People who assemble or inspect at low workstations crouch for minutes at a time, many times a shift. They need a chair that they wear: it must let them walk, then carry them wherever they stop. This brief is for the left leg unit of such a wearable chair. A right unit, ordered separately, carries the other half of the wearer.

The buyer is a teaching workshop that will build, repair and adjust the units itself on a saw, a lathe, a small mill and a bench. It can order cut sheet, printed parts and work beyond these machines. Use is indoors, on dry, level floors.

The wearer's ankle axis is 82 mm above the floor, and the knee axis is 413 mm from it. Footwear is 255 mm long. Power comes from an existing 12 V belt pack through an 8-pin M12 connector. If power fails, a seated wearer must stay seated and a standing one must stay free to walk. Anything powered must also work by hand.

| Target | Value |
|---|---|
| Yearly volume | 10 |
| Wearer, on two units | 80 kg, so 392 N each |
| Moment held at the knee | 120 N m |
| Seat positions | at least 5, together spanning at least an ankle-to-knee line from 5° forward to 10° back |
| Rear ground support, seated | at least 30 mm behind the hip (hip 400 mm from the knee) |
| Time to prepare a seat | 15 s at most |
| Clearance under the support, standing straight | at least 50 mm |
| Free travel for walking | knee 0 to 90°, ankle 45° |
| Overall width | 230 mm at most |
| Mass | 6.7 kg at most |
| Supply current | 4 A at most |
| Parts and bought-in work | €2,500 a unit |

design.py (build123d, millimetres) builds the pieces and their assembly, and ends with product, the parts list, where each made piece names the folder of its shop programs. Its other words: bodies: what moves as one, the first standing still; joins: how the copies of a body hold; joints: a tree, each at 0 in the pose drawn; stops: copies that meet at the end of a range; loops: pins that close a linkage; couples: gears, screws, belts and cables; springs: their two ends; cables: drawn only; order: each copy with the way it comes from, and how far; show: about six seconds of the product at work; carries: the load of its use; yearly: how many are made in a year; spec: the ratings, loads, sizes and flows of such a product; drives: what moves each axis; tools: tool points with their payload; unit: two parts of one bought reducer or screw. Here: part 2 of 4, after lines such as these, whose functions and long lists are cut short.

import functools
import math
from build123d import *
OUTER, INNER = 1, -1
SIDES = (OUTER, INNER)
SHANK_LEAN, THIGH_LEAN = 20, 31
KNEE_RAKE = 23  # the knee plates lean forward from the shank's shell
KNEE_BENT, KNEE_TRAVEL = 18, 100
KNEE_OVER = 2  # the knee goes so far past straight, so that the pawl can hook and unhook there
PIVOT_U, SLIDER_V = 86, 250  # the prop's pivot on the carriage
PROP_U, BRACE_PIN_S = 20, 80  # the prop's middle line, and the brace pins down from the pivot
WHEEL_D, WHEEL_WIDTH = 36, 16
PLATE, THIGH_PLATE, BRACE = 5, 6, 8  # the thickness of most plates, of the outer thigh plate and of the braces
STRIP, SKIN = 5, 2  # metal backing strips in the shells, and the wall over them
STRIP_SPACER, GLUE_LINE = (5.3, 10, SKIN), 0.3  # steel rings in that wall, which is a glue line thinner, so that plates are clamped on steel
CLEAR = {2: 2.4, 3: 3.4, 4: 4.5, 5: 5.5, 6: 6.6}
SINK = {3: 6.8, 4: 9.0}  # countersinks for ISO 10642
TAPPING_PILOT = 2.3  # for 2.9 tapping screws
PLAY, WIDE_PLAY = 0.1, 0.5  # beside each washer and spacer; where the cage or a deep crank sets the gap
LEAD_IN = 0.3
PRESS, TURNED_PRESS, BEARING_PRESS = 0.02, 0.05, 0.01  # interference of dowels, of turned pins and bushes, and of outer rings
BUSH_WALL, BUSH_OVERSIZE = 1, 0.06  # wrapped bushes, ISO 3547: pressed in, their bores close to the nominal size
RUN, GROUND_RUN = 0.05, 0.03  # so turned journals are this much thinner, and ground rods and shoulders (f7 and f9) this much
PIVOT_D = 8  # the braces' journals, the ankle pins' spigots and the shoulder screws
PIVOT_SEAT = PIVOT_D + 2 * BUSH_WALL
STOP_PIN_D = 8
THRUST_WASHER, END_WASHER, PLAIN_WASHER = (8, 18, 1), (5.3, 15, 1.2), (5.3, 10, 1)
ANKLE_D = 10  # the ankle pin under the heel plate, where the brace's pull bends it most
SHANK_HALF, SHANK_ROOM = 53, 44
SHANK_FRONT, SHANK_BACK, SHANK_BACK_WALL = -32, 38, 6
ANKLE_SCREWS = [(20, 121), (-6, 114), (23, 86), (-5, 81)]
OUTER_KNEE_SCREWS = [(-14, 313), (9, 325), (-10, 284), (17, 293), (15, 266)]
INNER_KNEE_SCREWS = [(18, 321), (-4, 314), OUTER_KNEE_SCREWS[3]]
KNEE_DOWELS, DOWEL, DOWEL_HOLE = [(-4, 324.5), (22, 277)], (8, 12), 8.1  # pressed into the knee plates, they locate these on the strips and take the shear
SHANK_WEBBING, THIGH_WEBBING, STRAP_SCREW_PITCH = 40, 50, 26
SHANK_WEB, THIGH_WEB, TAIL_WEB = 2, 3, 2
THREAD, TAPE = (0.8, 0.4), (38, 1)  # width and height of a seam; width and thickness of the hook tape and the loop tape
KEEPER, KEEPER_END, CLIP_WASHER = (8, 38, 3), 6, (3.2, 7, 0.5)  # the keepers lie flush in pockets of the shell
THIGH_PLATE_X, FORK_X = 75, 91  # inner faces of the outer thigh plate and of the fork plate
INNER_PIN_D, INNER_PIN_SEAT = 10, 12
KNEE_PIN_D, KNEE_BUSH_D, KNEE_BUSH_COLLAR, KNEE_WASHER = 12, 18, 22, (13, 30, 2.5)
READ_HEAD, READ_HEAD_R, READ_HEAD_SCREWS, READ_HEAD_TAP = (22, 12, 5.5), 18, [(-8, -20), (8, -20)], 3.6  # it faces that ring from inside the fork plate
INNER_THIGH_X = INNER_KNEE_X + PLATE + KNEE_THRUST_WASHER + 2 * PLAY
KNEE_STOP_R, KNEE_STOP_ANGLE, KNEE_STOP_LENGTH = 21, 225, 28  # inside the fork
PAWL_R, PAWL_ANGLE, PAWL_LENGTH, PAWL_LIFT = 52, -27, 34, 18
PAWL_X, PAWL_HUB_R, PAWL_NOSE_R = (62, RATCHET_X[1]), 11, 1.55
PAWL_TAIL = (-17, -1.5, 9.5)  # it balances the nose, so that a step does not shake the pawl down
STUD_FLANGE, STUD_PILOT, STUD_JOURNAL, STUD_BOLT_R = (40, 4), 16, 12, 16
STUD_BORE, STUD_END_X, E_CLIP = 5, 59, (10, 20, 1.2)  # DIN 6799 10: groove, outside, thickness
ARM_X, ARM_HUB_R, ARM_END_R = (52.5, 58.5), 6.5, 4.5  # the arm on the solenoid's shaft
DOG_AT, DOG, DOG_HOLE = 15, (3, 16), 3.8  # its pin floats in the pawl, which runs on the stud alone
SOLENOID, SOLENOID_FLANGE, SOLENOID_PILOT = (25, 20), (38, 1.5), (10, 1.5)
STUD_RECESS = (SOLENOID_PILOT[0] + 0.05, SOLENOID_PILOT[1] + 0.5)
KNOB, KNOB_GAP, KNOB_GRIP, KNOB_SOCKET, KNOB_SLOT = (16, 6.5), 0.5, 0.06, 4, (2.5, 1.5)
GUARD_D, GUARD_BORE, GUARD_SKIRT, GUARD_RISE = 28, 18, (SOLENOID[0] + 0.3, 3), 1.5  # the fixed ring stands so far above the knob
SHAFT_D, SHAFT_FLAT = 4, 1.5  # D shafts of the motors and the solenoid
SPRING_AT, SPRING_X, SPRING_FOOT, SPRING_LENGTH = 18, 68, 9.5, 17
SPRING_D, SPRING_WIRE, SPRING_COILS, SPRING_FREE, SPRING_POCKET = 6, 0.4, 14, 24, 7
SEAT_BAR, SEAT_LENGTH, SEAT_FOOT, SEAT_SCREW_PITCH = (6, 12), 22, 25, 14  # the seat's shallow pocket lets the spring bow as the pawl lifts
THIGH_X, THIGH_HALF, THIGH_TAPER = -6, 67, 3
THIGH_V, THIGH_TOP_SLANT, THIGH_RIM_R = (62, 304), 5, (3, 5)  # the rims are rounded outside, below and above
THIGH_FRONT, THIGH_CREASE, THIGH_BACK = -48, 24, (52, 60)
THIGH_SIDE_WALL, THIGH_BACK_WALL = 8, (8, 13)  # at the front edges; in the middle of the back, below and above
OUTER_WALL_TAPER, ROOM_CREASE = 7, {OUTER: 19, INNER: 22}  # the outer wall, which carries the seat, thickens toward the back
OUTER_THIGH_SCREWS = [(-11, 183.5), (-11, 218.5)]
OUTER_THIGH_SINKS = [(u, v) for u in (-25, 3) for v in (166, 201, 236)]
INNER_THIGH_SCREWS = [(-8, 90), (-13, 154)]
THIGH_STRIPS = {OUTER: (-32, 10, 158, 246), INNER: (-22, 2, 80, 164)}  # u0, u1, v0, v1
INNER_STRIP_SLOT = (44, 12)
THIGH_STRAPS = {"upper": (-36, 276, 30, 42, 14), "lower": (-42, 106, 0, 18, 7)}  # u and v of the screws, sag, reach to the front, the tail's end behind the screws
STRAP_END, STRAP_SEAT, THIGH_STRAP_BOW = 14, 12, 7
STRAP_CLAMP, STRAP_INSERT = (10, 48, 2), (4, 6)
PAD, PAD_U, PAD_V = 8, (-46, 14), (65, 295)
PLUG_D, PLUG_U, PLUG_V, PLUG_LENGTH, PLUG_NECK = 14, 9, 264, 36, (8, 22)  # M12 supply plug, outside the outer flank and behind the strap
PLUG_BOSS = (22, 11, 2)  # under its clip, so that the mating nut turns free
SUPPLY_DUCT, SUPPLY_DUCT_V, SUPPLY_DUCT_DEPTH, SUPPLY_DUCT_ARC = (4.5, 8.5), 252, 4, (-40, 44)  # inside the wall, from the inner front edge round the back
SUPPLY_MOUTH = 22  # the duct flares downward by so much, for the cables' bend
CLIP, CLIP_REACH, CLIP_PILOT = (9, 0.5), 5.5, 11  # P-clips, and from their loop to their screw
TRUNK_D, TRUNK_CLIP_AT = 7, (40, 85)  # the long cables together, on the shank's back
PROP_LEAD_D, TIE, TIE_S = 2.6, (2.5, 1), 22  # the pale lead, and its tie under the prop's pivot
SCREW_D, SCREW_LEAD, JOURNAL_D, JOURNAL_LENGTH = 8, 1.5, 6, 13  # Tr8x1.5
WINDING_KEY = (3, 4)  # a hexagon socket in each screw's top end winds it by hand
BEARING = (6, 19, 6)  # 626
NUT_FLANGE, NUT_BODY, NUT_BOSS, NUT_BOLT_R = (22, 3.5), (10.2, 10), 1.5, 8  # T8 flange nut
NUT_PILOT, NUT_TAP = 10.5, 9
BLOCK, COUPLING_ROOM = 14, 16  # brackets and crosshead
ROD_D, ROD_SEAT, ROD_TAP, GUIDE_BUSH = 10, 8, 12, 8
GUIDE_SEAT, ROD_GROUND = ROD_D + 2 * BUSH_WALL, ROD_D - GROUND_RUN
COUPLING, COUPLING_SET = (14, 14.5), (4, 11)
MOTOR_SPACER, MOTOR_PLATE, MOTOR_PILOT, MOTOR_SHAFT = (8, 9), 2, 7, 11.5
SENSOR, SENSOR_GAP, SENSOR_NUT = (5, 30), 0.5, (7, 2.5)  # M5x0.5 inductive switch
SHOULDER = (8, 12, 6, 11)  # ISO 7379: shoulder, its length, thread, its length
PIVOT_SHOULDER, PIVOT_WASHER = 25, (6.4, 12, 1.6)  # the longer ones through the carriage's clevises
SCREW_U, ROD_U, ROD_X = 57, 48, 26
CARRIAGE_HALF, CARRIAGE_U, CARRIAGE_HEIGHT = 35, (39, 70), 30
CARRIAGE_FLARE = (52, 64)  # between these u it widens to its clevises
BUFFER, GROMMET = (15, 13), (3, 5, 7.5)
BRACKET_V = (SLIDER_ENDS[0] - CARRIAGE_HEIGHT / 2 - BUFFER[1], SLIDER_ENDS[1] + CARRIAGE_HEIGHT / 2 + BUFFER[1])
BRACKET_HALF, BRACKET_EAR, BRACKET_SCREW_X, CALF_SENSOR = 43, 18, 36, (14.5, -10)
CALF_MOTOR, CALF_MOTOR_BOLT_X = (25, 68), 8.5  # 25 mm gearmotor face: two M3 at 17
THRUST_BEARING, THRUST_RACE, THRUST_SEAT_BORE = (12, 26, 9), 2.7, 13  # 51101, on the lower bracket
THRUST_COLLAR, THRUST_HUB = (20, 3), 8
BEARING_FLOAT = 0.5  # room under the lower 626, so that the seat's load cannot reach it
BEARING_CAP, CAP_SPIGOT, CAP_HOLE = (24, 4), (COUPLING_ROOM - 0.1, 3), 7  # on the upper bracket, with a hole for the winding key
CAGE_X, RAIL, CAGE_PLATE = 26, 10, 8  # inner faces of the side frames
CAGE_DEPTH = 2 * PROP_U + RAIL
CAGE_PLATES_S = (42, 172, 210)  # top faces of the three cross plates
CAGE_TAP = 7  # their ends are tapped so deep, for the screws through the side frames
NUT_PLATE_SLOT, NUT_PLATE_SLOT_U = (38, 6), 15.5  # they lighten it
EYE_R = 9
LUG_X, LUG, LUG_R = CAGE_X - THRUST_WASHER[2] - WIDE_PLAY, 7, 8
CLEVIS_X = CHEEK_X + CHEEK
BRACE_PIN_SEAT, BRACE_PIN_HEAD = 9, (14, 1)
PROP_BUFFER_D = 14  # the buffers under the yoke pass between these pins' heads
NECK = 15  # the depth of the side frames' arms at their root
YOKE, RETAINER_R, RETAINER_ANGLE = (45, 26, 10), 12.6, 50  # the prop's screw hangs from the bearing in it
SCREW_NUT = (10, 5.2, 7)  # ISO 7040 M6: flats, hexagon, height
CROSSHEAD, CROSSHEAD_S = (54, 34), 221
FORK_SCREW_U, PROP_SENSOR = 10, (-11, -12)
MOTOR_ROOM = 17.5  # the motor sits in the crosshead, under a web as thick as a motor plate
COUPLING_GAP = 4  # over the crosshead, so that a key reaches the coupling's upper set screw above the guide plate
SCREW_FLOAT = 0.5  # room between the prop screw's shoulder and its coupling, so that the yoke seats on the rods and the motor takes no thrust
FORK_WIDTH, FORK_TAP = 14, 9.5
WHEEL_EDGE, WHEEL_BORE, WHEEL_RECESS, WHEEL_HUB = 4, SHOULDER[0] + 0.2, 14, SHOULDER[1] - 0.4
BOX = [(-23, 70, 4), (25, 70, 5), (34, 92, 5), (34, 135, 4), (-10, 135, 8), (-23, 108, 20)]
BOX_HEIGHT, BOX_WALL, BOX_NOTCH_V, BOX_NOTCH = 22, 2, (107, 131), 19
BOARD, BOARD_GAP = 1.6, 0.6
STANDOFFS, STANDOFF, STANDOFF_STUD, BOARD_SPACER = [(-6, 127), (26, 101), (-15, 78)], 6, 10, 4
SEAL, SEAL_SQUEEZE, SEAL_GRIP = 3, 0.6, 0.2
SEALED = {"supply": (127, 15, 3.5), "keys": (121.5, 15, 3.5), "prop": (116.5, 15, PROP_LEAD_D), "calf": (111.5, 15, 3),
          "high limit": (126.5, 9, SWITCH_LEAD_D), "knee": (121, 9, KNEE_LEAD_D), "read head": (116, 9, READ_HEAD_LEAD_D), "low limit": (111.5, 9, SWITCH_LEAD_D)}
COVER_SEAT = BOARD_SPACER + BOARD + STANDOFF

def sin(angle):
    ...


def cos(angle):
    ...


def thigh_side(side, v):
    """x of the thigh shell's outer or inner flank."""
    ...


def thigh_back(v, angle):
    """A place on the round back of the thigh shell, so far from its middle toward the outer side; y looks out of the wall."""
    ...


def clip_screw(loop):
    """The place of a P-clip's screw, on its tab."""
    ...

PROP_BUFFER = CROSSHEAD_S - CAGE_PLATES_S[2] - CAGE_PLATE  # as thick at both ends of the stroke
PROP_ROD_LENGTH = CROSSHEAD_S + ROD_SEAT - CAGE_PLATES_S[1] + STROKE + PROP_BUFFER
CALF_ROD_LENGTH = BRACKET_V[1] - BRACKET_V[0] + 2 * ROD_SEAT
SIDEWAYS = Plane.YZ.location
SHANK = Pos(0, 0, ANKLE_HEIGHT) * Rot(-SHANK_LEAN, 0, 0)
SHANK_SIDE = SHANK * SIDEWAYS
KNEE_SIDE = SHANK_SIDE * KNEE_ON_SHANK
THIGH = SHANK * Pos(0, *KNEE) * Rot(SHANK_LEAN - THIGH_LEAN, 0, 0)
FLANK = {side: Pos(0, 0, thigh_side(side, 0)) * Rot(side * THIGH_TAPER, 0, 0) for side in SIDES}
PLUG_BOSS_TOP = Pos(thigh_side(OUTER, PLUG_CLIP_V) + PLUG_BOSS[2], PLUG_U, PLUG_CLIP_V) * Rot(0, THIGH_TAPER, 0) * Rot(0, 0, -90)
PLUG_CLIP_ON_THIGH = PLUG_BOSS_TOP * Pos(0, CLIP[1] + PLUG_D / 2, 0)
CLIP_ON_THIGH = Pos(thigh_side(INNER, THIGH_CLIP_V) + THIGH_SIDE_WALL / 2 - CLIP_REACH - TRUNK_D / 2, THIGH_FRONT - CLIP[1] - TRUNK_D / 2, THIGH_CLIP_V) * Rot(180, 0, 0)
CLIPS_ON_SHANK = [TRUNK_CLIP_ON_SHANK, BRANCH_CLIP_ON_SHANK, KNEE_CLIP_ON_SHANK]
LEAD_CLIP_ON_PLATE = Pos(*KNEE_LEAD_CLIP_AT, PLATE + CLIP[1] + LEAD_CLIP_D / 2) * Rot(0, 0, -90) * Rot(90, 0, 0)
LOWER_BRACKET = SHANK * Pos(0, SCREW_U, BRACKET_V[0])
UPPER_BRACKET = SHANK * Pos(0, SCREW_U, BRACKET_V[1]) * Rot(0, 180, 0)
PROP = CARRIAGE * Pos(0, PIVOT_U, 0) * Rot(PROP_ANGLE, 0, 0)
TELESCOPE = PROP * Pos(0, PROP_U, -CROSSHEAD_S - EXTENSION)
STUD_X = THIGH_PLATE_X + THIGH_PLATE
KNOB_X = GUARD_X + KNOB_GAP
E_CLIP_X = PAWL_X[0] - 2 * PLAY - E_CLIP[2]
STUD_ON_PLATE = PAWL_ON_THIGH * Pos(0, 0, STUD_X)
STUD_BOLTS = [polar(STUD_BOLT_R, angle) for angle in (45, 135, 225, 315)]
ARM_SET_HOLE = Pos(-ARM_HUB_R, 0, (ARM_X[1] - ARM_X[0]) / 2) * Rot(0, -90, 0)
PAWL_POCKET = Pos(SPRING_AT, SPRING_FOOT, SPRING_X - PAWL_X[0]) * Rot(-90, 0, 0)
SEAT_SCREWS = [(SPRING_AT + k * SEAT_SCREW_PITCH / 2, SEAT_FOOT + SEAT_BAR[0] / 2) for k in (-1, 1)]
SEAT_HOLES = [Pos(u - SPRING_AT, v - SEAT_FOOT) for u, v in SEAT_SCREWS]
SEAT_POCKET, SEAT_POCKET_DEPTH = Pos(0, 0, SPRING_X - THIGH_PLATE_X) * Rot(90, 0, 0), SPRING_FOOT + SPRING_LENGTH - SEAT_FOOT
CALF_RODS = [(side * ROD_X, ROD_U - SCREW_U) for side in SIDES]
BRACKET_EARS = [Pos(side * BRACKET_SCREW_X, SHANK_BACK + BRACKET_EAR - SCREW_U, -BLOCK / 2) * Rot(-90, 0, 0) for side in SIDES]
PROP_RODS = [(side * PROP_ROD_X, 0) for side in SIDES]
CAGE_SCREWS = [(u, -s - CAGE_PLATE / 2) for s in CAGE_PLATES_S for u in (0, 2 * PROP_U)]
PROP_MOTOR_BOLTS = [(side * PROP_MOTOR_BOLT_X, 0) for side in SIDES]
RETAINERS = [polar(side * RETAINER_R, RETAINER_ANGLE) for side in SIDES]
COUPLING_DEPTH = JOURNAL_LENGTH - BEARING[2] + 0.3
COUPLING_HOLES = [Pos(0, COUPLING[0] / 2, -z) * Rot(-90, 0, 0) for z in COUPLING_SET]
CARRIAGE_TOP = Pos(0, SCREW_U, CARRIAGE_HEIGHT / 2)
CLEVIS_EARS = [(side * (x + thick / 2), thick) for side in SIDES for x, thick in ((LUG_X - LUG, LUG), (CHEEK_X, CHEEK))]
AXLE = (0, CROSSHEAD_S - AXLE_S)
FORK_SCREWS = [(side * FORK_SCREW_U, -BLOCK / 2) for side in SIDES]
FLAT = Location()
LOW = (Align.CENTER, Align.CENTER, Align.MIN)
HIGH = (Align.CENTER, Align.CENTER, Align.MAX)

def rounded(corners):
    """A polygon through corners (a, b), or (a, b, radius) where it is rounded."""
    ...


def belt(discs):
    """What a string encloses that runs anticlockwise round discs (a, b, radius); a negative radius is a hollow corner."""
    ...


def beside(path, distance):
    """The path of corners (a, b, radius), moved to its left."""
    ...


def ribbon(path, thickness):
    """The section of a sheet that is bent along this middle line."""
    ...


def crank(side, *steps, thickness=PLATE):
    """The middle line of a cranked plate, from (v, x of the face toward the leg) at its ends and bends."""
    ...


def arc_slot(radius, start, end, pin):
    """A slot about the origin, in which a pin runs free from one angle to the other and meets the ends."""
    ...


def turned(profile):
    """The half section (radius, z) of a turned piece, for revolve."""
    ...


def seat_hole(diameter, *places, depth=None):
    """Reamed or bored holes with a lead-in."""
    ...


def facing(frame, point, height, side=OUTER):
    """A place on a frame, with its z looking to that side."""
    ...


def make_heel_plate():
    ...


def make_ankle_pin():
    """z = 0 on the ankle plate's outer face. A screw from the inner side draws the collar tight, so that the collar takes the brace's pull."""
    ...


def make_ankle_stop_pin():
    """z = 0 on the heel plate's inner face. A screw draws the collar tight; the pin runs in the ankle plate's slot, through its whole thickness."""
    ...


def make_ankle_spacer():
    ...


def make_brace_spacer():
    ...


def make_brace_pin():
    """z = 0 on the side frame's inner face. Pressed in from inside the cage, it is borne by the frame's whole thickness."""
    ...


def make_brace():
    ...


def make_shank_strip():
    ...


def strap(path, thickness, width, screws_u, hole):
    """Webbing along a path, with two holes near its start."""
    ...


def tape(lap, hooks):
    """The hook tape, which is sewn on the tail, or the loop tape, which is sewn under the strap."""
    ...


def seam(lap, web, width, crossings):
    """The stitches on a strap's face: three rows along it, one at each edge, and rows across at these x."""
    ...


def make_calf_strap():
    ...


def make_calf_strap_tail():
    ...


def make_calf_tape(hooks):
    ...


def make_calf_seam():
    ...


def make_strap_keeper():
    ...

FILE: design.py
def pawl_outline():
    hub = (0, 0, PAWL_HUB_R)
    return belt([hub, (28.05, -1.2, -3.2), (PAWL_LENGTH, 0, PAWL_NOSE_R), (28, 7.5, 6), (24, 9, 4.6), hub, PAWL_TAIL])


def make_pawl():
    width = PAWL_X[1] - PAWL_X[0]
    with BuildPart() as pawl:
        extrude(pawl_outline(), width)
        seat_hole(STUD_JOURNAL + 2 * BUSH_WALL, Pos(0, 0, width))
        with Locations((DOG_AT, 0)):
            Hole(DOG_HOLE / 2)
        with Locations(PAWL_POCKET):
            Cylinder(SPRING_POCKET / 2, 10, align=LOW, mode=Mode.SUBTRACT)
    return pawl.part


def make_pawl_arm():
    with BuildPart() as arm:
        extrude(belt([(0, 0, ARM_HUB_R), (DOG_AT, 0, ARM_END_R)]), ARM_X[1] - ARM_X[0])
        Hole(SHAFT_D / 2)
        with Locations((DOG_AT, 0)):
            Hole((DOG[0] - PRESS) / 2)
        with Locations(ARM_SET_HOLE):
            Hole(3 / 2, ARM_HUB_R)
    return arm.part


def stud_blank():
    """The half section of the pawl's stud before its groove is cut."""
    (flange, thick), (recess, depth) = STUD_FLANGE, STUD_RECESS
    shoulder, end = PAWL_X[1] + 2 * PLAY - STUD_X, STUD_END_X - STUD_X
    pilot, journal, bore = (STUD_PILOT - 0.03) / 2, (STUD_JOURNAL - RUN) / 2, STUD_BORE / 2
    return turned([(bore, end), (journal - LEAD_IN, end), (journal, end + LEAD_IN), (journal, shoulder), (pilot - LEAD_IN, shoulder), (pilot, shoulder + LEAD_IN),
                   (pilot, 0), (flange / 2, 0), (flange / 2, thick), (recess / 2 + LEAD_IN, thick), (recess / 2, thick - LEAD_IN), (recess / 2, thick - depth), (bore, thick - depth)])


def make_pawl_stud():
    """z = 0 on the thigh plate's outer face. The solenoid's pilot sits in its flange, and its shaft runs free through it; an E-clip keeps the pawl on."""
    with BuildPart() as stud:
        revolve(stud_blank(), Axis.Z)
        with Locations((0, 0, E_CLIP_X - STUD_X)):
            add(tube(E_CLIP[0], E_CLIP[1], E_CLIP[2] + PLAY), mode=Mode.SUBTRACT)
        with Locations(*STUD_BOLTS):
            Hole(CLEAR[3] / 2)
    return stud.part


def make_knob_guard():
    """z = 0 on the solenoid's end. The knob lies sunk in it, so that nothing that brushes past can turn the pawl."""
    (skirt, deep), top = GUARD_SKIRT, KNOB_GAP + KNOB[1] + GUARD_RISE
    with BuildPart() as guard:
        revolve(turned([(skirt / 2, -deep), (GUARD_D / 2, -deep), (GUARD_D / 2, top, 2), (GUARD_BORE / 2, top, 0.8), (GUARD_BORE / 2, 0), (skirt / 2, 0)]), Axis.Z)
    return guard.part


def make_spring_seat():
    """z = 0 on the thigh plate's inner face, y = 0 toward the pawl."""
    with BuildPart() as seat:
        Box(SEAT_LENGTH, *SEAT_BAR, align=(Align.CENTER, Align.MIN, Align.MAX))
        with Locations(SEAT_POCKET):
            Hole(SPRING_POCKET / 2, SEAT_POCKET_DEPTH)
        with Locations(*SEAT_HOLES):
            Hole(3 / 2)
    return seat.part


def make_pawl_spring():
    return tube(SPRING_D - 2 * SPRING_WIRE, SPRING_D, SPRING_LENGTH)


# ---------------------------------------------------------------- thigh

def thigh_section(v, back):
    half = thigh_side(OUTER, v) - THIGH_X
    with BuildSketch(Plane((THIGH_X, 0, v))) as section:
        with BuildLine():
            Polyline((half, THIGH_CREASE), (half, THIGH_FRONT), (-half, THIGH_FRONT), (-half, THIGH_CREASE))
            ThreePointArc((-half, THIGH_CREASE), (0, back), (half, THIGH_CREASE))
        make_face()
        fillet(section.vertices().group_by(Axis.Y)[-1], 6)
    return section.sketch


def thigh_room(v, crown):
    """The room inside the shell at v."""
    half, front = thigh_side(OUTER, v) - THIGH_X - THIGH_SIDE_WALL, THIGH_FRONT - 1
    outer_front, outer_crease = ((half - (u - THIGH_FRONT) * sin(OUTER_WALL_TAPER) / cos(OUTER_WALL_TAPER), u) for u in (front, ROOM_CREASE[OUTER]))
    with BuildSketch(Plane((THIGH_X, 0, v))) as section:
        with BuildLine():
            Polyline(outer_crease, outer_front, (-half, front), (-half, ROOM_CREASE[INNER]))
            ThreePointArc((-half, ROOM_CREASE[INNER]), (0, crown), outer_crease)
        make_face()
        fillet(section.vertices().sort_by(Axis.Y)[-2:], 10)
    return section.sketch


def strap_seat(name, side):
    """x of the flat on which a thigh strap is screwed."""
    return thigh_side(side, THIGH_STRAPS[name][1] + THIGH_WEBBING / 2 + 3)


def strap_place(name):
    """Between a thigh strap's screws; the strap sags toward the front."""
    u, v, sag = THIGH_STRAPS[name][:3]
    return Pos(0, u, v) * Rot(sag, 0, 0)


def thigh_strap_screws(name):
    return [tuple((strap_place(name) * Pos(0, 0, k * STRAP_SCREW_PITCH / 2)).position)[1:] for k in (-1, 1)]


def supply_duct():
    """The duct's middle line: along the inner flank, round the back, and out on a tangent."""
    def wall(angle):
        place = thigh_back(SUPPLY_DUCT_V, angle) * Pos(0, -SUPPLY_DUCT_DEPTH, 0)
        return Vector(place.position.X, place.position.Y), Plane(place).x_dir

    (first, start), (last, leave) = (wall(angle) for angle in SUPPLY_DUCT_ARC)
    flank, half_turn = thigh_side(INNER, SUPPLY_DUCT_V) + SUPPLY_DUCT_DEPTH, (SUPPLY_DUCT_ARC[1] - SUPPLY_DUCT_ARC[0]) / 2
    reach = (last - first).length / 2 / cos(half_turn)
    crease, apex, end = first + start * ((flank - first.X) / start.X), first + start * reach, last + leave * 20
    return [(flank, THIGH_FRONT - 1), (crease.X, crease.Y, 11), (apex.X, apex.Y, reach * cos(half_turn) / sin(half_turn)), (end.X, end.Y)]


def make_thigh_shell():
    with BuildPart() as shell:
        loft([thigh_section(v, back) for v, back in zip(THIGH_V, THIGH_BACK)], ruled=True)
        rim = Plane((0, THIGH_FRONT, THIGH_V[1] - 0.5)).rotated((-THIGH_TOP_SLANT, 0, 0))
        split(bisect_by=rim, keep=Keep.BOTTOM)
        for end, radius in zip((0, -1), THIGH_RIM_R):
            fillet(shell.faces().sort_by(Axis.Z)[end].edges().sort_by(Axis.Y)[1:], radius)
        with Locations(PLUG_BOSS_TOP * Pos(PLUG_D / 2, 0, 0)):
            Box(PLUG_BOSS[0], 2 * PLUG_BOSS[2], PLUG_BOSS[1], align=(Align.CENTER, Align.MAX, Align.CENTER))
        for name in THIGH_STRAPS:
            outer, inner = (strap_seat(name, side) for side in SIDES)
            with Locations(strap_place(name) * Pos((outer + inner) / 2, 0, 0)):
                Box(outer - inner, STRAP_SEAT, THIGH_WEBBING)
        loft([thigh_room(v, back - wall) for v, back, wall in zip(THIGH_V, THIGH_BACK, THIGH_BACK_WALL)], ruled=True, mode=Mode.SUBTRACT)
        split(bisect_by=rim, keep=Keep.BOTTOM)
        split(bisect_by=Plane.XZ.offset(-THIGH_FRONT), keep=Keep.BOTTOM)
        extrude(Pos(0, 0, SUPPLY_DUCT_V) * ribbon(supply_duct(), SUPPLY_DUCT[0]), SUPPLY_DUCT[1] / 2, both=True, mode=Mode.SUBTRACT)
        with BuildSketch(SIDEWAYS * FLANK[INNER] * Pos(THIGH_FRONT - 1, SUPPLY_DUCT_V, SUPPLY_DUCT_DEPTH)):
            Polygon((0, 0), (0, -SUPPLY_MOUTH), (SUPPLY_MOUTH, 0), align=None)
        extrude(amount=SUPPLY_DUCT[0] / 2, both=True, mode=Mode.SUBTRACT)
        with Locations(PLUG_CLIP_ON_THIGH * clip_screw(PLUG_D), CLIP_ON_THIGH * clip_screw(TRUNK_D)):
            Hole(TAPPING_PILOT / 2, CLIP_PILOT)
        u0, u1, v0, v1 = THIGH_STRIPS[OUTER]
        with Locations(SIDEWAYS * FLANK[OUTER] * Pos((u0 + u1) / 2, v1, -SKIN - STRIP)):  # the outer strip slides in from below, up to the slot's end
            Box(u1 - u0 + 2 * GLUE_LINE, v1, STRIP + GLUE_LINE, align=(Align.CENTER, Align.MAX, Align.MIN), mode=Mode.SUBTRACT)
        with Locations(*[facing(SIDEWAYS * FLANK[OUTER], p, 0) for p in OUTER_THIGH_SCREWS + OUTER_THIGH_SINKS]):
            Hole(STRIP_SPACER[1] / 2 + GLUE_LINE, SKIN)
        u0, u1, v0, v1 = THIGH_STRIPS[INNER]
        with BuildSketch(facing(SIDEWAYS * FLANK[INNER], ((u0 + u1) / 2, (v0 + v1) / 2), -SKIN, INNER)):
            RectangleRounded(u1 - u0 + 2 * GLUE_LINE, v1 - v0 + 2 * GLUE_LINE, 4)
        extrude(amount=-THIGH_SIDE_WALL, mode=Mode.SUBTRACT)
        with Locations(*[facing(SIDEWAYS * FLANK[INNER], p, 0, INNER) for p in INNER_THIGH_SCREWS]):
            Hole(CLEAR[5] / 2, THIGH_SIDE_WALL)
        with Locations(*[facing(SIDEWAYS, p, side * strap_seat(name, side), side) for name in THIGH_STRAPS for side in SIDES for p in thigh_strap_screws(name)]):
            Hole((STRAP_INSERT[0] + 1) / 2, STRAP_INSERT[1] + 1)  # for heat-set inserts
    return shell.part


def thigh_strip(side):
    u0, u1, v0, v1 = THIGH_STRIPS[side]
    return rounded([(u0, v0, 4), (u1, v0, 4), (u1, v1, 4), (u0, v1, 4)])


def make_outer_thigh_strip():
    with BuildPart() as strip:
        extrude(thigh_strip(OUTER), STRIP)
        with Locations(*OUTER_THIGH_SCREWS):
            Hole(5 / 2)
        with Locations(*OUTER_THIGH_SINKS):
            Hole(4 / 2)
    return strip.part


def make_inner_thigh_strip():
    with BuildPart() as strip:
        with BuildSketch():
            add(thigh_strip(INNER))
            with Locations(toward(*INNER_THIGH_SCREWS, 0.5)):
                SlotOverall(*INNER_STRIP_SLOT, rotation=90, mode=Mode.SUBTRACT)
        extrude(amount=STRIP)
        with Locations(*INNER_THIGH_SCREWS):
            Hole(5 / 2)
    return strip.part


def make_thigh_pad():
    with BuildPart() as pad:
        extrude(rounded([(PAD_U[0], PAD_V[0], 5), (PAD_U[1], PAD_V[0], 5), (PAD_U[1], PAD_V[1], 5), (PAD_U[0], PAD_V[1], 5)]), PAD)
    return pad.part


def outer_thigh_crank():
    return crank(OUTER, (-40, THIGH_PLATE_X), (120, THIGH_PLATE_X), (153, thigh_side(OUTER, 153)), (260, thigh_side(OUTER, 260)), thickness=THIGH_PLATE)


def outer_thigh_outline():
    straight = KNEE_STOP_ANGLE - (THIGH_LEAN - SHANK_LEAN + KNEE_RAKE) + KNEE_BENT  # where the stop pin lies when the knee is straight
    with BuildSketch() as face:
        add(belt([(0, 0, 30), (17, 106, 20), (64, 166, -40), (20, 244, 3), (-40, 241, 3), (-24, 158, 20), (-61, 120, -20), (-22, 70, 30), (-21, 38, 30)]))
        add(arc_slot(KNEE_STOP_R, straight - KNEE_TRAVEL, straight + KNEE_OVER, STOP_PIN_D), mode=Mode.SUBTRACT)
    return face.sketch


def make_outer_thigh_plate():
    with BuildPart() as plate:
        extrude(Plane.YZ * ribbon(outer_thigh_crank(), THIGH_PLATE), 70, both=True)
        extrude(outer_thigh_outline(), 100, mode=Mode.INTERSECT)
        seat_hole(KNEE_BUSH_D, Pos(0, 0, STUD_X))
        seat_hole(STUD_PILOT, STUD_ON_PLATE)
        with Locations(STUD_ON_PLATE):
            with Locations(*STUD_BOLTS):
                Hole(3 / 2)
            with Locations(*SEAT_SCREWS):
                CounterSinkHole(CLEAR[3] / 2, SINK[3] / 2, counter_sink_angle=90)
        with Locations(FLANK[OUTER] * Pos(0, 0, THIGH_PLATE)):
            with Locations(*OUTER_THIGH_SCREWS):
                Hole(CLEAR[5] / 2)
            with Locations(*OUTER_THIGH_SINKS):
                CounterSinkHole(CLEAR[4] / 2, SINK[4] / 2, counter_sink_angle=90)
    return plate.part


def inner_thigh_crank():
    return crank(INNER, (-40, -INNER_THIGH_X), (30, -INNER_THIGH_X), (54, thigh_side(INNER, 54)), (190, thigh_side(INNER, 190)))


def inner_thigh_outline():
    return belt([(0, 0, 28), (39, 52, -20), (6, 173, 2), (-34, 169, 2)])


def make_inner_thigh_plate():
    with BuildPart() as plate:
        extrude(Plane.YZ * ribbon(inner_thigh_crank(), PLATE), 70, both=True)
        extrude(inner_thigh_outline(), 100, both=True, mode=Mode.INTERSECT)
        seat_hole(INNER_PIN_D + 2 * BUSH_WALL, facing(FLAT, (0, 0), INNER_THIGH_X + PLATE, INNER))
        with Locations(*[FLANK[INNER] * Pos(*p) for p in INNER_THIGH_SCREWS]):
            Hole(CLEAR[5] / 2)
    return plate.part


def thigh_lap(name, inner_end, outer_end):
    """The outer face of a thigh strap's tail, from the inner side round the front. On it lie the hook tape, the loop tape and the strap."""
    inner, outer, front = strap_seat(name, INNER) - TAIL_WEB, strap_seat(name, OUTER) - 2 * TAPE[1], -THIGH_STRAPS[name][3]
    return [(inner, inner_end), (inner, front, 8), (THIGH_X, front - THIGH_STRAP_BOW, 200), (outer, front, 8), (outer, outer_end)]


def toward(start, end, share):
    return tuple(a + (b - a) * share for a, b in zip(start[:2], end[:2]))


def thigh_strap_path(name, tail):
    """The middle line of a thigh strap, or of the tail that lies under it, from the screwed end on."""
    if tail:
        lap = thigh_lap(name, THIGH_STRAPS[name][4], 0)
        return beside([*lap[:3], toward(*lap[2:4], 0.7)], TAIL_WEB / 2)
    return beside(thigh_lap(name, -STRAP_SEAT / 2 - 1, STRAP_END)[::-1], 2 * TAPE[1] + THIGH_WEB / 2)


def thigh_strap(name, tail):
    return strap(thigh_strap_path(name, tail), TAIL_WEB if tail else THIGH_WEB, THIGH_WEBBING, 0, CLEAR[4])


def make_thigh_tape(name, hooks):
    _, inner, crown, outer, _ = thigh_lap(name, 0, 0)
    return tape([toward(crown, inner, 0.85), crown, toward(crown, outer, 0.65)], hooks)


def make_thigh_seam(name):
    lap = thigh_lap(name, -STRAP_SEAT / 2 - 2, -STRAP_SEAT / 2 - 2)
    return seam(lap, THIGH_WEB, THIGH_WEBBING, (lap[0][0] + 12, lap[-1][0] - 14, lap[-1][0] - 9))


def make_strap_clamp():
    with BuildPart() as clamp:
        with BuildSketch():
            RectangleRounded(*STRAP_CLAMP[:2], 3)
        extrude(amount=STRAP_CLAMP[2])
        with GridLocations(0, STRAP_SCREW_PITCH, 1, 2):
            Hole(CLEAR[4] / 2)
    return clamp.part


def make_upper_thigh_strap():
    return thigh_strap("upper", False)


def make_upper_strap_tail():
    return thigh_strap("upper", True)


def make_lower_thigh_strap():
    return thigh_strap("lower", False)


def make_lower_strap_tail():
    return thigh_strap("lower", True)


# ---------------------------------------------------------------- calf actuator

def bracket_outline():
    front, ear = SHANK_BACK - SCREW_U, SHANK_BACK + BRACKET_EAR - SCREW_U
    half = [(BRACKET_HALF, front, 1), (BRACKET_HALF, ear, 2), (24, ear, 6), (9, 13.5, 8)]
    return rounded(half + [(-x, u, r) for x, u, r in half[::-1]])


def screw_block(outline, rods, sensor):
    """Carries two guide rods and a limit switch. The lead screw's axis is its z; the rods stand on z = 0."""
    with BuildPart() as block:
        extrude(outline, -BLOCK)
        with Locations(*rods):
            Hole(CLEAR[4] / 2)
        seat_hole(ROD_D, *rods, depth=ROD_SEAT)
        with Locations(sensor):
            Hole(SENSOR[0] / 2)
    return block.part


def make_actuator_bracket():
    with BuildPart() as bracket:
        add(screw_block(bracket_outline(), CALF_RODS, CALF_SENSOR))
        Hole(COUPLING_ROOM / 2)
        seat_hole(BEARING[1] - BEARING_PRESS, FLAT, depth=BEARING[2] + BEARING_FLOAT)
        with Locations(*BRACKET_EARS):
            Hole(CLEAR[5] / 2)
    return bracket.part


def make_thrust_collar():
    """z = 0 on the thrust bearing. It is pressed on the screw's journal, up to the thread, and hands the seat's load to that bearing."""
    (flange, thick), hub, bore = THRUST_COLLAR, (THRUST_BEARING[0] + BEARING_PRESS) / 2, (JOURNAL_D - PRESS) / 2
    with BuildPart() as collar:
        revolve(turned([(bore, -THRUST_HUB), (hub - LEAD_IN, -THRUST_HUB), (hub, LEAD_IN - THRUST_HUB), (hub, 0), (flange / 2, 0), (flange / 2, thick), (bore, thick)]), Axis.Z)
    return collar.part


def make_bearing_cap():
    """z = 0 on the upper bracket's top."""
    (diameter, high), (spigot, deep) = BEARING_CAP, CAP_SPIGOT
    with BuildPart() as cap:
        revolve(turned([(0, -deep), (spigot / 2 - LEAD_IN, -deep), (spigot / 2, LEAD_IN - deep), (spigot / 2, 0), (diameter / 2, 0), (diameter / 2, high - 1), (diameter / 2 - 1, high),
                        (0, high)]), Axis.Z)
        Hole(CAP_HOLE / 2)
    return cap.part


def guide_rod(length):
    with BuildPart() as rod:
        Cylinder(ROD_GROUND / 2, length, align=LOW)
        chamfer(rod.edges().filter_by(GeomType.CIRCLE), 0.5)
        with Locations(Pos(0, 0, length), Rot(180, 0, 0)):
            Hole(4 / 2, ROD_TAP)
    return rod.part


def make_calf_guide_rod():
    return guide_rod(CALF_ROD_LENGTH)


def carriage_plan(back):
    front, (narrow, wide) = CARRIAGE_U[0], CARRIAGE_FLARE
    half = [(CARRIAGE_HALF, front, 2), (CARRIAGE_HALF, narrow, 10), (CLEVIS_X, wide, 4), (CLEVIS_X, back, 0)]
    return rounded(half + [(-x, u, r) for x, u, r in half[::-1]])


def make_carriage():
    back = CARRIAGE_U[1]
    with BuildPart() as carriage:
        extrude(carriage_plan(back), CARRIAGE_HEIGHT / 2, both=True)
        for x, thick in CLEVIS_EARS:
            with BuildSketch(Plane.YZ.offset(x)):
                with Locations((PIVOT_U, 0)):
                    Circle(LUG_R)
                    Rectangle(PIVOT_U - back, 2 * LUG_R, align=(Align.MAX, Align.CENTER))
            extrude(amount=thick / 2, both=True)
        with Locations(CARRIAGE_TOP):
            Hole(NUT_PILOT / 2)
            with GridLocations(2 * NUT_BOLT_R, 0, 2, 1):
                Hole(3 / 2, NUT_TAP)
        seat_hole(GUIDE_SEAT, *[facing(Pos(0, SCREW_U), p, CARRIAGE_HEIGHT / 2, end) for p in CALF_RODS for end in SIDES])
        seat_hole(PIVOT_D, *[facing(SIDEWAYS, (PIVOT_U, 0), CLEVIS_X, side) for side in SIDES])
    return carriage.part


def make_coupling():
    """z = 0 against the bearing's inner ring, or under the screw's shoulder; the screw enters from above, the motor's shaft from below."""
    diameter, length = COUPLING
    with BuildPart() as coupling:
        revolve(turned([(0, 0), (4.8, 0), (4.8, -1), (diameter / 2, -1), (diameter / 2, -length), (0, -length)]), Axis.Z)
        CounterBoreHole(SHAFT_D / 2, JOURNAL_D / 2, COUPLING_DEPTH)
        with Locations(*COUPLING_HOLES):
            Hole(3 / 2, diameter / 2)
    return coupling.part


def make_motor_spacer():
    return tube(CLEAR[4], *MOTOR_SPACER)


def make_calf_motor_plate():
    with BuildPart() as plate:
        extrude(belt([(0, 0, 13), (*CALF_RODS[1], 6), (*CALF_RODS[0], 6)]), MOTOR_PLATE)
        Hole((MOTOR_PILOT + 0.2) / 2)
        with Locations(*CALF_RODS):
            Hole(CLEAR[4] / 2)
        with GridLocations(2 * CALF_MOTOR_BOLT_X, 0, 2, 1):
            Hole(CLEAR[3] / 2)
        with Locations(CALF_SENSOR):
            Hole(GROMMET[1] / 2)  # for the limit switch's lead
    return plate.part


# ---------------------------------------------------------------- prop

def neck_back(s):
    """u of the back of a side frame's arm, so far below the pivot."""
    return RAIL / 2 + (NECK - RAIL) * s / CAGE_PLATES_S[0]

def make_side_frame():  # its rails and rungs are cut from one plate
    half, back = RAIL / 2, CAGE_DEPTH - RAIL / 2
    top, middle, bottom = CAGE_PLATES_S
    windows = [(top + RAIL, BRACE_PIN_S - 8), (BRACE_PIN_S + 8, middle), (middle + CAGE_PLATE, bottom)]
    with BuildPart() as frame:
        with BuildSketch() as outline:
            add(rounded([(-half, 0), (-half, -bottom - CAGE_PLATE, 2), (back, -bottom - CAGE_PLATE, 2), (back, -top, 2), (neck_back(top), -top, 5), (half, 0)]))
            Circle(EYE_R)
            fillet([v for v in outline.vertices() if -EYE_R < v.Y < -1], 5)
            for s0, s1 in windows:
                with Locations((PROP_U, -(s0 + s1) / 2)):
                    RectangleRounded(CAGE_DEPTH - 2 * RAIL, s1 - s0, 3, mode=Mode.SUBTRACT)
        extrude(amount=RAIL)
        seat_hole(PIVOT_SEAT, Pos(0, 0, RAIL), Rot(180, 0, 0))
        seat_hole(BRACE_PIN_SEAT, Pos(PROP_U, -BRACE_PIN_S, RAIL), facing(FLAT, (PROP_U, -BRACE_PIN_S), 0, INNER))
        with Locations(*CAGE_SCREWS):
            Hole(CLEAR[4] / 2)
    return frame.part


def cage_taps(*places_u):
    """The tapped holes in both ends of a cross plate."""
    return [facing(SIDEWAYS, (u, -CAGE_PLATE / 2), CAGE_X, side) for u in places_u for side in SIDES]


def make_cage_top():
    """One of the two bars across the cage's top; tools and the yoke pass between them."""
    with BuildPart() as bar:
        Box(2 * CAGE_X, RAIL, CAGE_PLATE, align=HIGH)
        with Locations(*cage_taps(0)):
            Hole(4 / 2, CAGE_TAP)
    return bar.part


def make_nut_plate():
    with BuildPart() as plate:
        with BuildSketch():
            Rectangle(2 * CAGE_X, CAGE_DEPTH)
            with Locations(*[(0, side * NUT_PLATE_SLOT_U) for side in SIDES]):
                SlotOverall(*NUT_PLATE_SLOT, mode=Mode.SUBTRACT)
        extrude(amount=-CAGE_PLATE)
        Hole(NUT_PILOT / 2)
        seat_hole(GUIDE_SEAT, *PROP_RODS)
        with Locations(*cage_taps(-PROP_U, PROP_U)):
            Hole(4 / 2, CAGE_TAP)
        with GridLocations(0, 2 * NUT_BOLT_R, 1, 2):
            Hole(3 / 2)
    return plate.part


def make_guide_plate():
    with BuildPart() as plate:
        with BuildSketch():
            Rectangle(2 * CAGE_X, CAGE_DEPTH)
            SlotCenterToCenter(2 * NUT_BOLT_R, COUPLING_ROOM, rotation=90, mode=Mode.SUBTRACT)  # for the coupling, and a key to the nut's screws
        extrude(amount=-CAGE_PLATE)
        seat_hole(GUIDE_SEAT, *[facing(FLAT, p, CAGE_PLATE, INNER) for p in PROP_RODS])
        with Locations(*cage_taps(-PROP_U, PROP_U)):
            Hole(4 / 2, CAGE_TAP)
    return plate.part


def make_prop_guide_rod():
    return guide_rod(PROP_ROD_LENGTH)


def yoke_outline():
    return rounded([(x * YOKE[0] / 2, u * YOKE[1] / 2, 5) for x, u in ((1, -1), (1, 1), (-1, 1), (-1, -1))])


def make_yoke():
    with BuildPart() as yoke:
        extrude(yoke_outline(), -YOKE[2])
        Hole(COUPLING_ROOM / 2)
        seat_hole(BEARING[1] - BEARING_PRESS, FLAT, depth=BEARING[2])
        with Locations(*PROP_RODS):
            CounterSinkHole(CLEAR[4] / 2, SINK[4] / 2, counter_sink_angle=90)
        with Locations(*RETAINERS):
            Hole(4 / 2)
    return yoke.part


def crosshead_outline():
    return rounded([(x * CROSSHEAD[0] / 2, u * CROSSHEAD[1] / 2, 1) for x, u in ((1, -1), (1, 1), (-1, 1), (-1, -1))])


def make_crosshead():
    with BuildPart() as head:
        add(screw_block(crosshead_outline(), PROP_RODS, PROP_SENSOR))
        with Locations(facing(FLAT, (0, 0), BLOCK, INNER)):
            CounterBoreHole((MOTOR_PILOT + 0.1) / 2, MOTOR_ROOM / 2, BLOCK - MOTOR_PLATE)
        with Locations(*PROP_MOTOR_BOLTS):
            Hole(CLEAR[2] / 2)
        with Locations(*[facing(SIDEWAYS, p, CROSSHEAD[0] / 2, side) for p in FORK_SCREWS for side in SIDES]):
            Hole(4 / 2, FORK_TAP)
    return head.part


def make_wheel_fork():
    wide, half = CROSSHEAD[1] / 2, FORK_WIDTH / 2
    with BuildPart() as fork:
        extrude(belt([(*AXLE, half), (half + 5, -BLOCK - 5, -5), (wide - 2, 2 - BLOCK, 2), (wide - 2, -2, 2),
                      (2 - wide, -2, 2), (2 - wide, 2 - BLOCK, 2), (-half - 5, -BLOCK - 5, -5)]), PLATE)
        with Locations(AXLE):
            Hole(SHOULDER[2] / 2)
        with Locations(*FORK_SCREWS):
            Hole(CLEAR[4] / 2)
    return fork.part


def make_wheel():
    """z = 0 toward the fork; the shoulder screw's head lies sunk in the other side."""
    with BuildPart() as wheel:
        Cylinder(WHEEL_D / 2, WHEEL_WIDTH, align=LOW)
        fillet(wheel.edges().filter_by(GeomType.CIRCLE), WHEEL_EDGE)
        with Locations((0, 0, WHEEL_WIDTH)):
            CounterBoreHole(WHEEL_BORE / 2, WHEEL_RECESS / 2, WHEEL_WIDTH - WHEEL_HUB)
    return wheel.part


# ---------------------------------------------------------------- driver box

def box_outline(inset):
    return rounded([(*c[:2], max(c[2], 1)) for c in beside([BOX[-1], *BOX, BOX[0]], inset)[1:-1]])


def make_driver_cover():
    """z = 0 on the ankle plate."""
    with BuildPart() as cover:
        extrude(box_outline(0), BOX_HEIGHT)
        chamfer(cover.edges().group_by(Axis.Z)[-1], 2)
        extrude(box_outline(BOX_WALL), BOX_HEIGHT - BOX_WALL - 0.6, mode=Mode.SUBTRACT)
        with Locations(*[(*p, COVER_SEAT) for p in STANDOFFS]):
            Cylinder(4.5, BOX_HEIGHT - COVER_SEAT - BOX_WALL, align=LOW)
        with Locations(*[(*p, BOX_HEIGHT) for p in STANDOFFS]):
            CounterBoreHole(CLEAR[3] / 2, 6.4 / 2, BOX_HEIGHT - COVER_SEAT - 2.5)
        with BuildSketch(Plane.YZ.offset(BOX[3][0])):  # the cables leave through this notch
            with Locations((sum(BOX_NOTCH_V) / 2, 0)):
                RectangleRounded(BOX_NOTCH_V[1] - BOX_NOTCH_V[0], 2 * BOX_NOTCH, 3)
        extrude(amount=-BOX_WALL - 0.5, mode=Mode.SUBTRACT)
    return cover.part


def make_cable_seal():
    """In (v, height); the cover's notch squeezes it, and it grips each cable."""
    v0, v1, top = BOX_NOTCH_V[0] - SEAL_SQUEEZE, BOX_NOTCH_V[1] + SEAL_SQUEEZE, BOX_NOTCH + SEAL_SQUEEZE
    with BuildPart() as seal:
        extrude(rounded([(v0, 0), (v1, 0), (v1, top, 3), (v0, top, 3)]), SEAL)
        for v, height, diameter in SEALED.values():
            with Locations((v, height)):
                Hole((diameter - SEAL_GRIP) / 2)
    return seal.part


def make_driver_board():
    with BuildPart() as board:
        extrude(box_outline(BOX_WALL + BOARD_GAP), BOARD)
        with Locations(*STANDOFFS):
            Hole(3.2 / 2)
    return board.part


# ---------------------------------------------------------------- bought parts

def tube(bore, outside, length):
    """Washers, bushes, spacers and rings, standing on z = 0."""
    with BuildPart() as ring:
        Cylinder(outside / 2, length, align=LOW)
        Hole(bore / 2)
    return ring.part


def make_bush(shaft, length):
    return tube(shaft + 0.05, shaft + 2 * BUSH_WALL + BUSH_OVERSIZE, length)


def make_grommet():
    bore, neck, rim = (d / 2 for d in GROMMET)
    with BuildPart() as grommet:
        revolve(turned([(bore, -1), (rim, -1), (rim, 0), (neck, 0), (neck, MOTOR_PLATE), (rim, MOTOR_PLATE), (rim, MOTOR_PLATE + 1), (bore, MOTOR_PLATE + 1)]), Axis.Z)
    return grommet.part


def make_insert(thread_d, length):
    with BuildPart() as insert:
        Cylinder((thread_d + 1) / 2, length, align=HIGH)
        Hole(thread_d / 2)
    return insert.part


def make_e_clip():
    groove, outside, thick = E_CLIP
    with BuildPart() as clip:
        add(tube(groove, outside, thick))
        with BuildSketch():
            add(rounded([(0.2 * groove, -0.42 * groove), (0.2 * groove, 0.42 * groove), (-0.27 * groove, 0.42 * groove), (-outside / 2, 0.5 * groove),
                         (-outside / 2, -0.5 * groove), (-0.27 * groove, -0.42 * groove)]))
        extrude(amount=thick, mode=Mode.SUBTRACT)
    return clip.part


def make_screw_nut():
    flats, hexagon, height = SCREW_NUT
    with BuildPart() as nut:
        add(make_hexagon(flats, height, JOURNAL_D))
        revolve(turned([(0, 0), (flats / 2, 0), (flats / 2 + 1, 0.8), (flats / 2 + 1, hexagon - 0.8), (flats / 2, hexagon), (4.7, hexagon), (4, height), (0, height)]), Axis.Z, mode=Mode.INTERSECT)
    return nut.part


def make_screw(kind, d, length):
    """A screw to ISO 4762 (cap), 7380 (button), 10642 (sunk), 7045 (pan) or 4026 (set); the shank points to -z."""
    shank = [(d / 2, 0.1 * d - length), (0.4 * d, -length), (0, -length)]
    wide, high = {"cap": (0.75 * d + 0.5, d), "button": (0.875 * d if d == 6 else 0.95 * d, 0.55 * d), "pan": (0.95 * d, 0.8 * d),
                  "sunk": (1.12 * d, 0), "set": (d / 2, 0)}[kind]
    dome = [(0, high), (0.42 * wide, high), (0.9 * wide, 0.4 * high), (wide, 0.15 * high), (wide, 0), (d / 2, 0)]
    head = {"cap": [(0, high), (0.9 * wide, high), (wide, 0.9 * high), (wide, 0), (d / 2, 0)], "button": dome, "pan": dome,
            "sunk": [(0, 0), (wide, 0), (d / 2, d / 2 - wide)], "set": [(0, 0), (d / 2, 0)]}[kind]
    with BuildPart() as screw:
        revolve(turned(head + shank), Axis.Z)
        with BuildSketch(Plane.XY.offset(high)):
            RegularPolygon({"cap": 0.4, "set": 0.25}.get(kind, 0.31) * d, 6, major_radius=False)
        extrude(amount=-0.38 * d, mode=Mode.SUBTRACT)
    return screw.part


def make_hexagon(flats, height, bore=0):
    with BuildPart() as nut:
        with BuildSketch():
            RegularPolygon(flats / 2, 6, major_radius=False)
        extrude(amount=height)
        if bore:
            Hole(bore / 2)
    return nut.part


def make_ratchet_bolt():
    with BuildPart() as bolt:
        add(make_hexagon(10, 4))
        Cylinder(6 / 2, 16, align=HIGH)
    return bolt.part


def make_standoff():
    with BuildPart() as post:
        add(make_hexagon(5.5, STANDOFF))
        Cylinder(3 / 2, STANDOFF_STUD, align=HIGH)
        with Locations((0, 0, STANDOFF)):
            Hole(3 / 2, 4.5)
    return post.part


def make_dowel(diameter, length):
    with BuildPart() as pin:
        Cylinder(diameter / 2, length, align=LOW)
        chamfer(pin.edges().filter_by(GeomType.CIRCLE), diameter / 10)
    return pin.part


def make_shoulder_screw(length):
    """z = 0 at the shoulder's face, with the thread below."""
    shoulder, (thread, threaded) = SHOULDER[0] - GROUND_RUN, SHOULDER[2:]
    with BuildPart() as screw:
        revolve(turned([(0, -threaded), (thread / 2, -threaded), (thread / 2, 0), (shoulder / 2, 0), (shoulder / 2, length),
                        (6.5, length), (6.5, length + 5), (6, length + 5.5), (0, length + 5.5)]), Axis.Z)
        with BuildSketch(Plane.XY.offset(length + 5.5)):
            RegularPolygon(2, 6, major_radius=False)
        extrude(amount=-3.3, mode=Mode.SUBTRACT)
    return screw.part


def make_lead_screw(length, driven_end, top_end):
    """z = 0 at the shoulder above the driven journal, which has a flat toward +y."""
    with BuildPart() as screw:
        Cylinder(SCREW_D / 2, length, align=LOW)
        with Locations((0, 0, -driven_end)):
            Cylinder(JOURNAL_D / 2, driven_end + length + top_end, align=LOW)
        rims = screw.edges().filter_by(GeomType.CIRCLE).sort_by(Axis.Z)
        chamfer([rims[0], rims[-1]], LEAD_IN)
        with Locations((0, JOURNAL_D - 0.5, -driven_end)):
            Box(JOURNAL_D, JOURNAL_D, 5.5, align=LOW, mode=Mode.SUBTRACT)
        with BuildSketch(Plane.XY.offset(length + top_end)):
            RegularPolygon(WINDING_KEY[0] / 2, 6, major_radius=False)
        extrude(amount=-WINDING_KEY[1], mode=Mode.SUBTRACT)
    return screw.part


def make_lead_nut():
    """z = 0 under the flange, with the long body below."""
    with BuildPart() as nut:
        Cylinder(NUT_FLANGE[0] / 2, NUT_FLANGE[1], align=LOW)
        Cylinder(NUT_BODY[0] / 2, NUT_FLANGE[1] + NUT_BOSS, align=LOW)
        Cylinder(NUT_BODY[0] / 2, NUT_BODY[1], align=HIGH)
        Hole((SCREW_D + 0.1) / 2)
        with PolarLocations(NUT_BOLT_R, 4):
            Hole(CLEAR[3] / 2)
    return nut.part


def make_gearmotor(size, bolt_x, thread):
    """Gearbox, can and encoder cap, below the face at z = 0."""
    r, length = size[0] / 2, size[1]
    with BuildPart() as motor:
        revolve(turned([(0, MOTOR_PLATE), (MOTOR_PILOT / 2, MOTOR_PLATE), (MOTOR_PILOT / 2, 0), (r, 0), (r, -0.33 * length), (r - 0.4, -0.33 * length),
                        (r - 0.4, -0.78 * length), (r, -0.78 * length), (r, 1.5 - length), (r - 1.5, -length), (0, -length)]), Axis.Z)
        with Locations((0, 0, MOTOR_PLATE)):
            Hole((SHAFT_D + 0.05) / 2, MOTOR_PLATE + 8)
        with GridLocations(2 * bolt_x, 0, 2, 1):
            Hole(thread / 2, 5)
    return motor.part


def make_d_shaft(inside, outside, flat):
    """An output shaft from z = -inside to outside, with a flat toward +y at its end."""
    with BuildPart() as shaft:
        with Locations((0, 0, -inside)):
            Cylinder(SHAFT_D / 2, inside + outside, align=LOW)
        with Locations((0, SHAFT_FLAT + SHAFT_D / 2, outside)):
            Box(SHAFT_D, SHAFT_D, flat, align=HIGH, mode=Mode.SUBTRACT)
    return shaft.part


def make_solenoid_shaft():
    """z = 0 at the arm's end; both ends have a flat toward -x."""
    length = KNOB_X + KNOB_SOCKET - ARM_X[0]
    with BuildPart() as shaft:
        Cylinder(SHAFT_D / 2, length, align=LOW)
        for z, flat in ((0, ARM_X[1] - ARM_X[0]), (length - KNOB_SOCKET, KNOB_SOCKET)):
            with Locations((-SHAFT_FLAT - SHAFT_D / 2, 0, z)):
                Box(SHAFT_D, SHAFT_D, flat, align=LOW, mode=Mode.SUBTRACT)
    return shaft.part


def make_solenoid():
    (diameter, length), (flange, thick), (pilot, high) = SOLENOID, SOLENOID_FLANGE, SOLENOID_PILOT
    r, end = diameter / 2, thick + length
    with BuildPart() as solenoid:
        revolve(turned([(0, -high), (pilot / 2, -high), (pilot / 2, 0), (flange / 2, 0), (flange / 2, thick), (r, thick), (r, end - 1), (r - 1, end), (0, end)]), Axis.Z)
        Hole((SHAFT_D + 0.05) / 2)
        with Locations(*STUD_BOLTS):
            Hole(CLEAR[3] / 2)
    return solenoid.part


def make_release_knob():
    """A coin in its slot turns the pawl in or out."""
    r, high = KNOB[0] / 2, KNOB[1]
    with BuildPart() as knob:
        revolve(turned([(0, 0), (r, 0), (r, high - 1), (r - 1, high), (0, high)]), Axis.Z)
        with BuildSketch():
            Circle((SHAFT_D - KNOB_GRIP) / 2)
            with Locations((-SHAFT_FLAT - SHAFT_D / 2, 0)):
                Rectangle(SHAFT_D, SHAFT_D, mode=Mode.SUBTRACT)
        extrude(amount=KNOB_SOCKET, mode=Mode.SUBTRACT)
        with Locations((0, 0, high)):
            Box(KNOB[0] - 4, *KNOB_SLOT, align=HIGH, mode=Mode.SUBTRACT)
    return knob.part


def make_read_head():
    """z = 0 on the fork plate's inner face, with the knee's axis at the origin."""
    with BuildPart() as head:
        with BuildSketch():
            with Locations((0, -READ_HEAD_R)):
                RectangleRounded(*READ_HEAD[:2], 2)
        extrude(amount=-READ_HEAD[2])
        with Locations(*READ_HEAD_SCREWS):
            Hole(CLEAR[2] / 2)
    return head.part


def make_limit_switch():
    """Its sensing face is at z = 0."""
    with BuildPart() as switch:
        Cylinder(SENSOR[0] / 2, SENSOR[1], align=HIGH)
    return switch.part


def make_supply_plug():
    """The cable enters at z = 0; the M12 mouth looks down."""
    r, (top, bottom) = PLUG_D / 2, PLUG_NECK
    with BuildPart() as plug:
        revolve(turned([(0, 0), (4.5, 0), (r + 0.4, -5), (r + 0.4, -top), (r, -top), (r, -bottom), (r + 0.4, -bottom), (r + 0.4, -26),
                        (6, -26), (6, -PLUG_LENGTH), (4.2, -PLUG_LENGTH), (4.2, -28), (0, -28)]), Axis.Z)
    return plug.part


def make_clip(loop):
    (width, strip), r = CLIP, loop / 2
    with BuildPart() as clip:
        with BuildSketch():
            Circle(r + strip)
            with Locations((0, -r)):
                Rectangle(r + CLIP_REACH + 4, 2 * strip, align=(Align.MIN, Align.CENTER))
            Circle(r, mode=Mode.SUBTRACT)
        extrude(amount=width / 2, both=True)
        with Locations(clip_screw(loop)):
            Hole(3.2 / 2)
    return clip.part


def make_cable_tie():
    """Round a rail of the prop and the lead that lies in front of it."""
    (width, band), half, r = TIE, RAIL / 2, PROP_LEAD_D / 2
    back = neck_back(TIE_S + width / 2)

    def loop(out):
        return belt([(half, -half, out), (half, back, out), (-half, back, out), (-half, -half, out), (0, -half - r, r + out)])

    with BuildPart() as tie:
        extrude(loop(0.02 + band), width / 2, both=True)
        with Locations((0, back + band)):
            Box(4.5, 3.5, 4.5, align=(Align.CENTER, Align.MIN, Align.CENTER))
        extrude(loop(0.02), width, both=True, mode=Mode.SUBTRACT)
    return tie.part


# ---------------------------------------------------------------- assembly

PROP_NUT = PROP * Pos(0, PROP_U, -CAGE_PLATES_S[1] - CAGE_PLATE - NUT_FLANGE[1])
YOKE_HEIGHT = PROP_ROD_LENGTH - ROD_SEAT + YOKE[2]
YOKE_TOP = TELESCOPE * Pos(0, 0, YOKE_HEIGHT)
BEARING_SEATS = (LOWER_BRACKET, YOKE_TOP, UPPER_BRACKET * Pos(0, 0, -BEARING_FLOAT))
COLLAR_TOP = THRUST_BEARING[2] + THRUST_COLLAR[1]
CALF_SCREW_LENGTH = BRACKET_V[1] - BRACKET_V[0] + BEARING_FLOAT - 2 * PLAY - COLLAR_TOP
COUPLINGS = (LOWER_BRACKET * Pos(0, 0, -BEARING[2]), TELESCOPE * Pos(0, 0, COUPLING_GAP + COUPLING[1]))
PROP_SCREW_LENGTH, PROP_SCREW_END = YOKE_HEIGHT - BEARING[2] - COUPLING_GAP - COUPLING[1] - SCREW_FLOAT, BEARING[2] + SCREW_NUT[2] + 1
BOX_SIDE = SHANK_SIDE * Pos(0, 0, SHANK_HALF + PLATE)
SEAL_U = BOX[3][0] - BOX_WALL
HOME_SWITCH_FACE = PROP_BUFFER - SENSOR_GAP
TRUNK_CLIPS = [THIGH * CLIP_ON_THIGH, *[SHANK * place for place in CLIPS_ON_SHANK]]
CLIP_SCREWS = [THIGH * PLUG_CLIP_ON_THIGH * clip_screw(PLUG_D), *[place * clip_screw(TRUNK_D) for place in TRUNK_CLIPS]]
LEAD_CLIP = KNEE_SIDE * Pos(0, 0, SHANK_HALF) * LEAD_CLIP_ON_PLATE
PAD_PLACES = [Pos(THIGH_FRONT, 0, -THIGH_SIDE_WALL) * Rot(0, OUTER_WALL_TAPER, 0) * Pos(-THIGH_FRONT, 0, -PAD), Pos(0, 0, THIGH_SIDE_WALL)]
SPACED_SCREWS = [(OUTER, ANKLE_SCREWS), (INNER, ANKLE_SCREWS), (OUTER, OUTER_KNEE_SCREWS), (INNER, INNER_KNEE_SCREWS)]

if __name__ == "__main__":
    plate_screw, long_screw, fork_screw = (make_screw("button", 5, length) for length in (12, 16, 18))
    plain_washer, ankle_spacer, sensor_nut, strip_spacer = tube(*PLAIN_WASHER), make_ankle_spacer(), make_hexagon(*SENSOR_NUT, SENSOR[0]), tube(*STRIP_SPACER)
    keeper_screw, seat_screw, set_screw, rod_screw = make_screw("sunk", 3, 8), make_screw("sunk", 3, 16), make_screw("set", 3, 4), make_screw("cap", 4, 25)
    brace_bush, long_bush = (make_bush(PIVOT_D, length) for length in (BRACE, RAIL))
    ankle_bush, ankle_washer = make_bush(ANKLE_D, PLATE), tube(ANKLE_D + 0.2, *THRUST_WASHER[1:])
    dowel, stop_pin, shoulder_screw, trunk_clip = make_dowel(*DOWEL), make_ankle_stop_pin(), make_shoulder_screw(SHOULDER[1]), make_clip(TRUNK_D)
    heel_plate, ankle_pin, brace, brace_spacer = make_heel_plate(), make_ankle_pin(), make_brace(), make_brace_spacer()
    shank_strip, calf_strap, calf_tail, keeper = make_shank_strip(), make_calf_strap(), make_calf_strap_tail(), make_strap_keeper()
    calf_hooks, calf_loops, calf_seam, strap_clamp = make_calf_tape(True), make_calf_tape(False), make_calf_seam(), make_strap_clamp()
    bracket, calf_rod, prop_rod, coupling, motor_spacer = make_actuator_bracket(), make_calf_guide_rod(), make_prop_guide_rod(), make_coupling(), make_motor_spacer()
    side_frame, cage_top, fork, wheel, pad = make_side_frame(), make_cage_top(), make_wheel_fork(), make_wheel(), make_thigh_pad()
    inner_ring, outer_ring = tube(BEARING[0], 10.2, BEARING[2]), tube(10.8, *BEARING[1:])
    thrust_washer, end_washer, clip_washer = tube(THRUST_WASHER[0] + 0.2, *THRUST_WASHER[1:]), tube(*END_WASHER), tube(*CLIP_WASHER)
    buffer, prop_buffer, insert, strap_insert = tube(ROD_D - 0.2, *BUFFER), tube(ROD_D - 0.2, PROP_BUFFER_D, PROP_BUFFER), make_insert(5, 8), make_insert(*STRAP_INSERT)
    standoff, switch, lock_nut, bolt = make_standoff(), make_limit_switch(), make_screw_nut(), make_ratchet_bolt()
    pivot_screw, pivot_washer, brace_pin, head_screw = make_shoulder_screw(PIVOT_SHOULDER), tube(*PIVOT_WASHER), make_brace_pin(), make_screw("pan", 2, 8)
    sunk_m4, button_m3, button_m4, cap_m3 = make_screw("sunk", 4, 12), make_screw("button", 3, 6), make_screw("button", 4, 12), make_screw("cap", 3, 10)
    bracket_screw, top_screw, yoke_screw, strap_screw = make_screw("cap", 5, 25), make_screw("button", 4, 14), make_screw("sunk", 4, 20), make_screw("button", 4, 10)
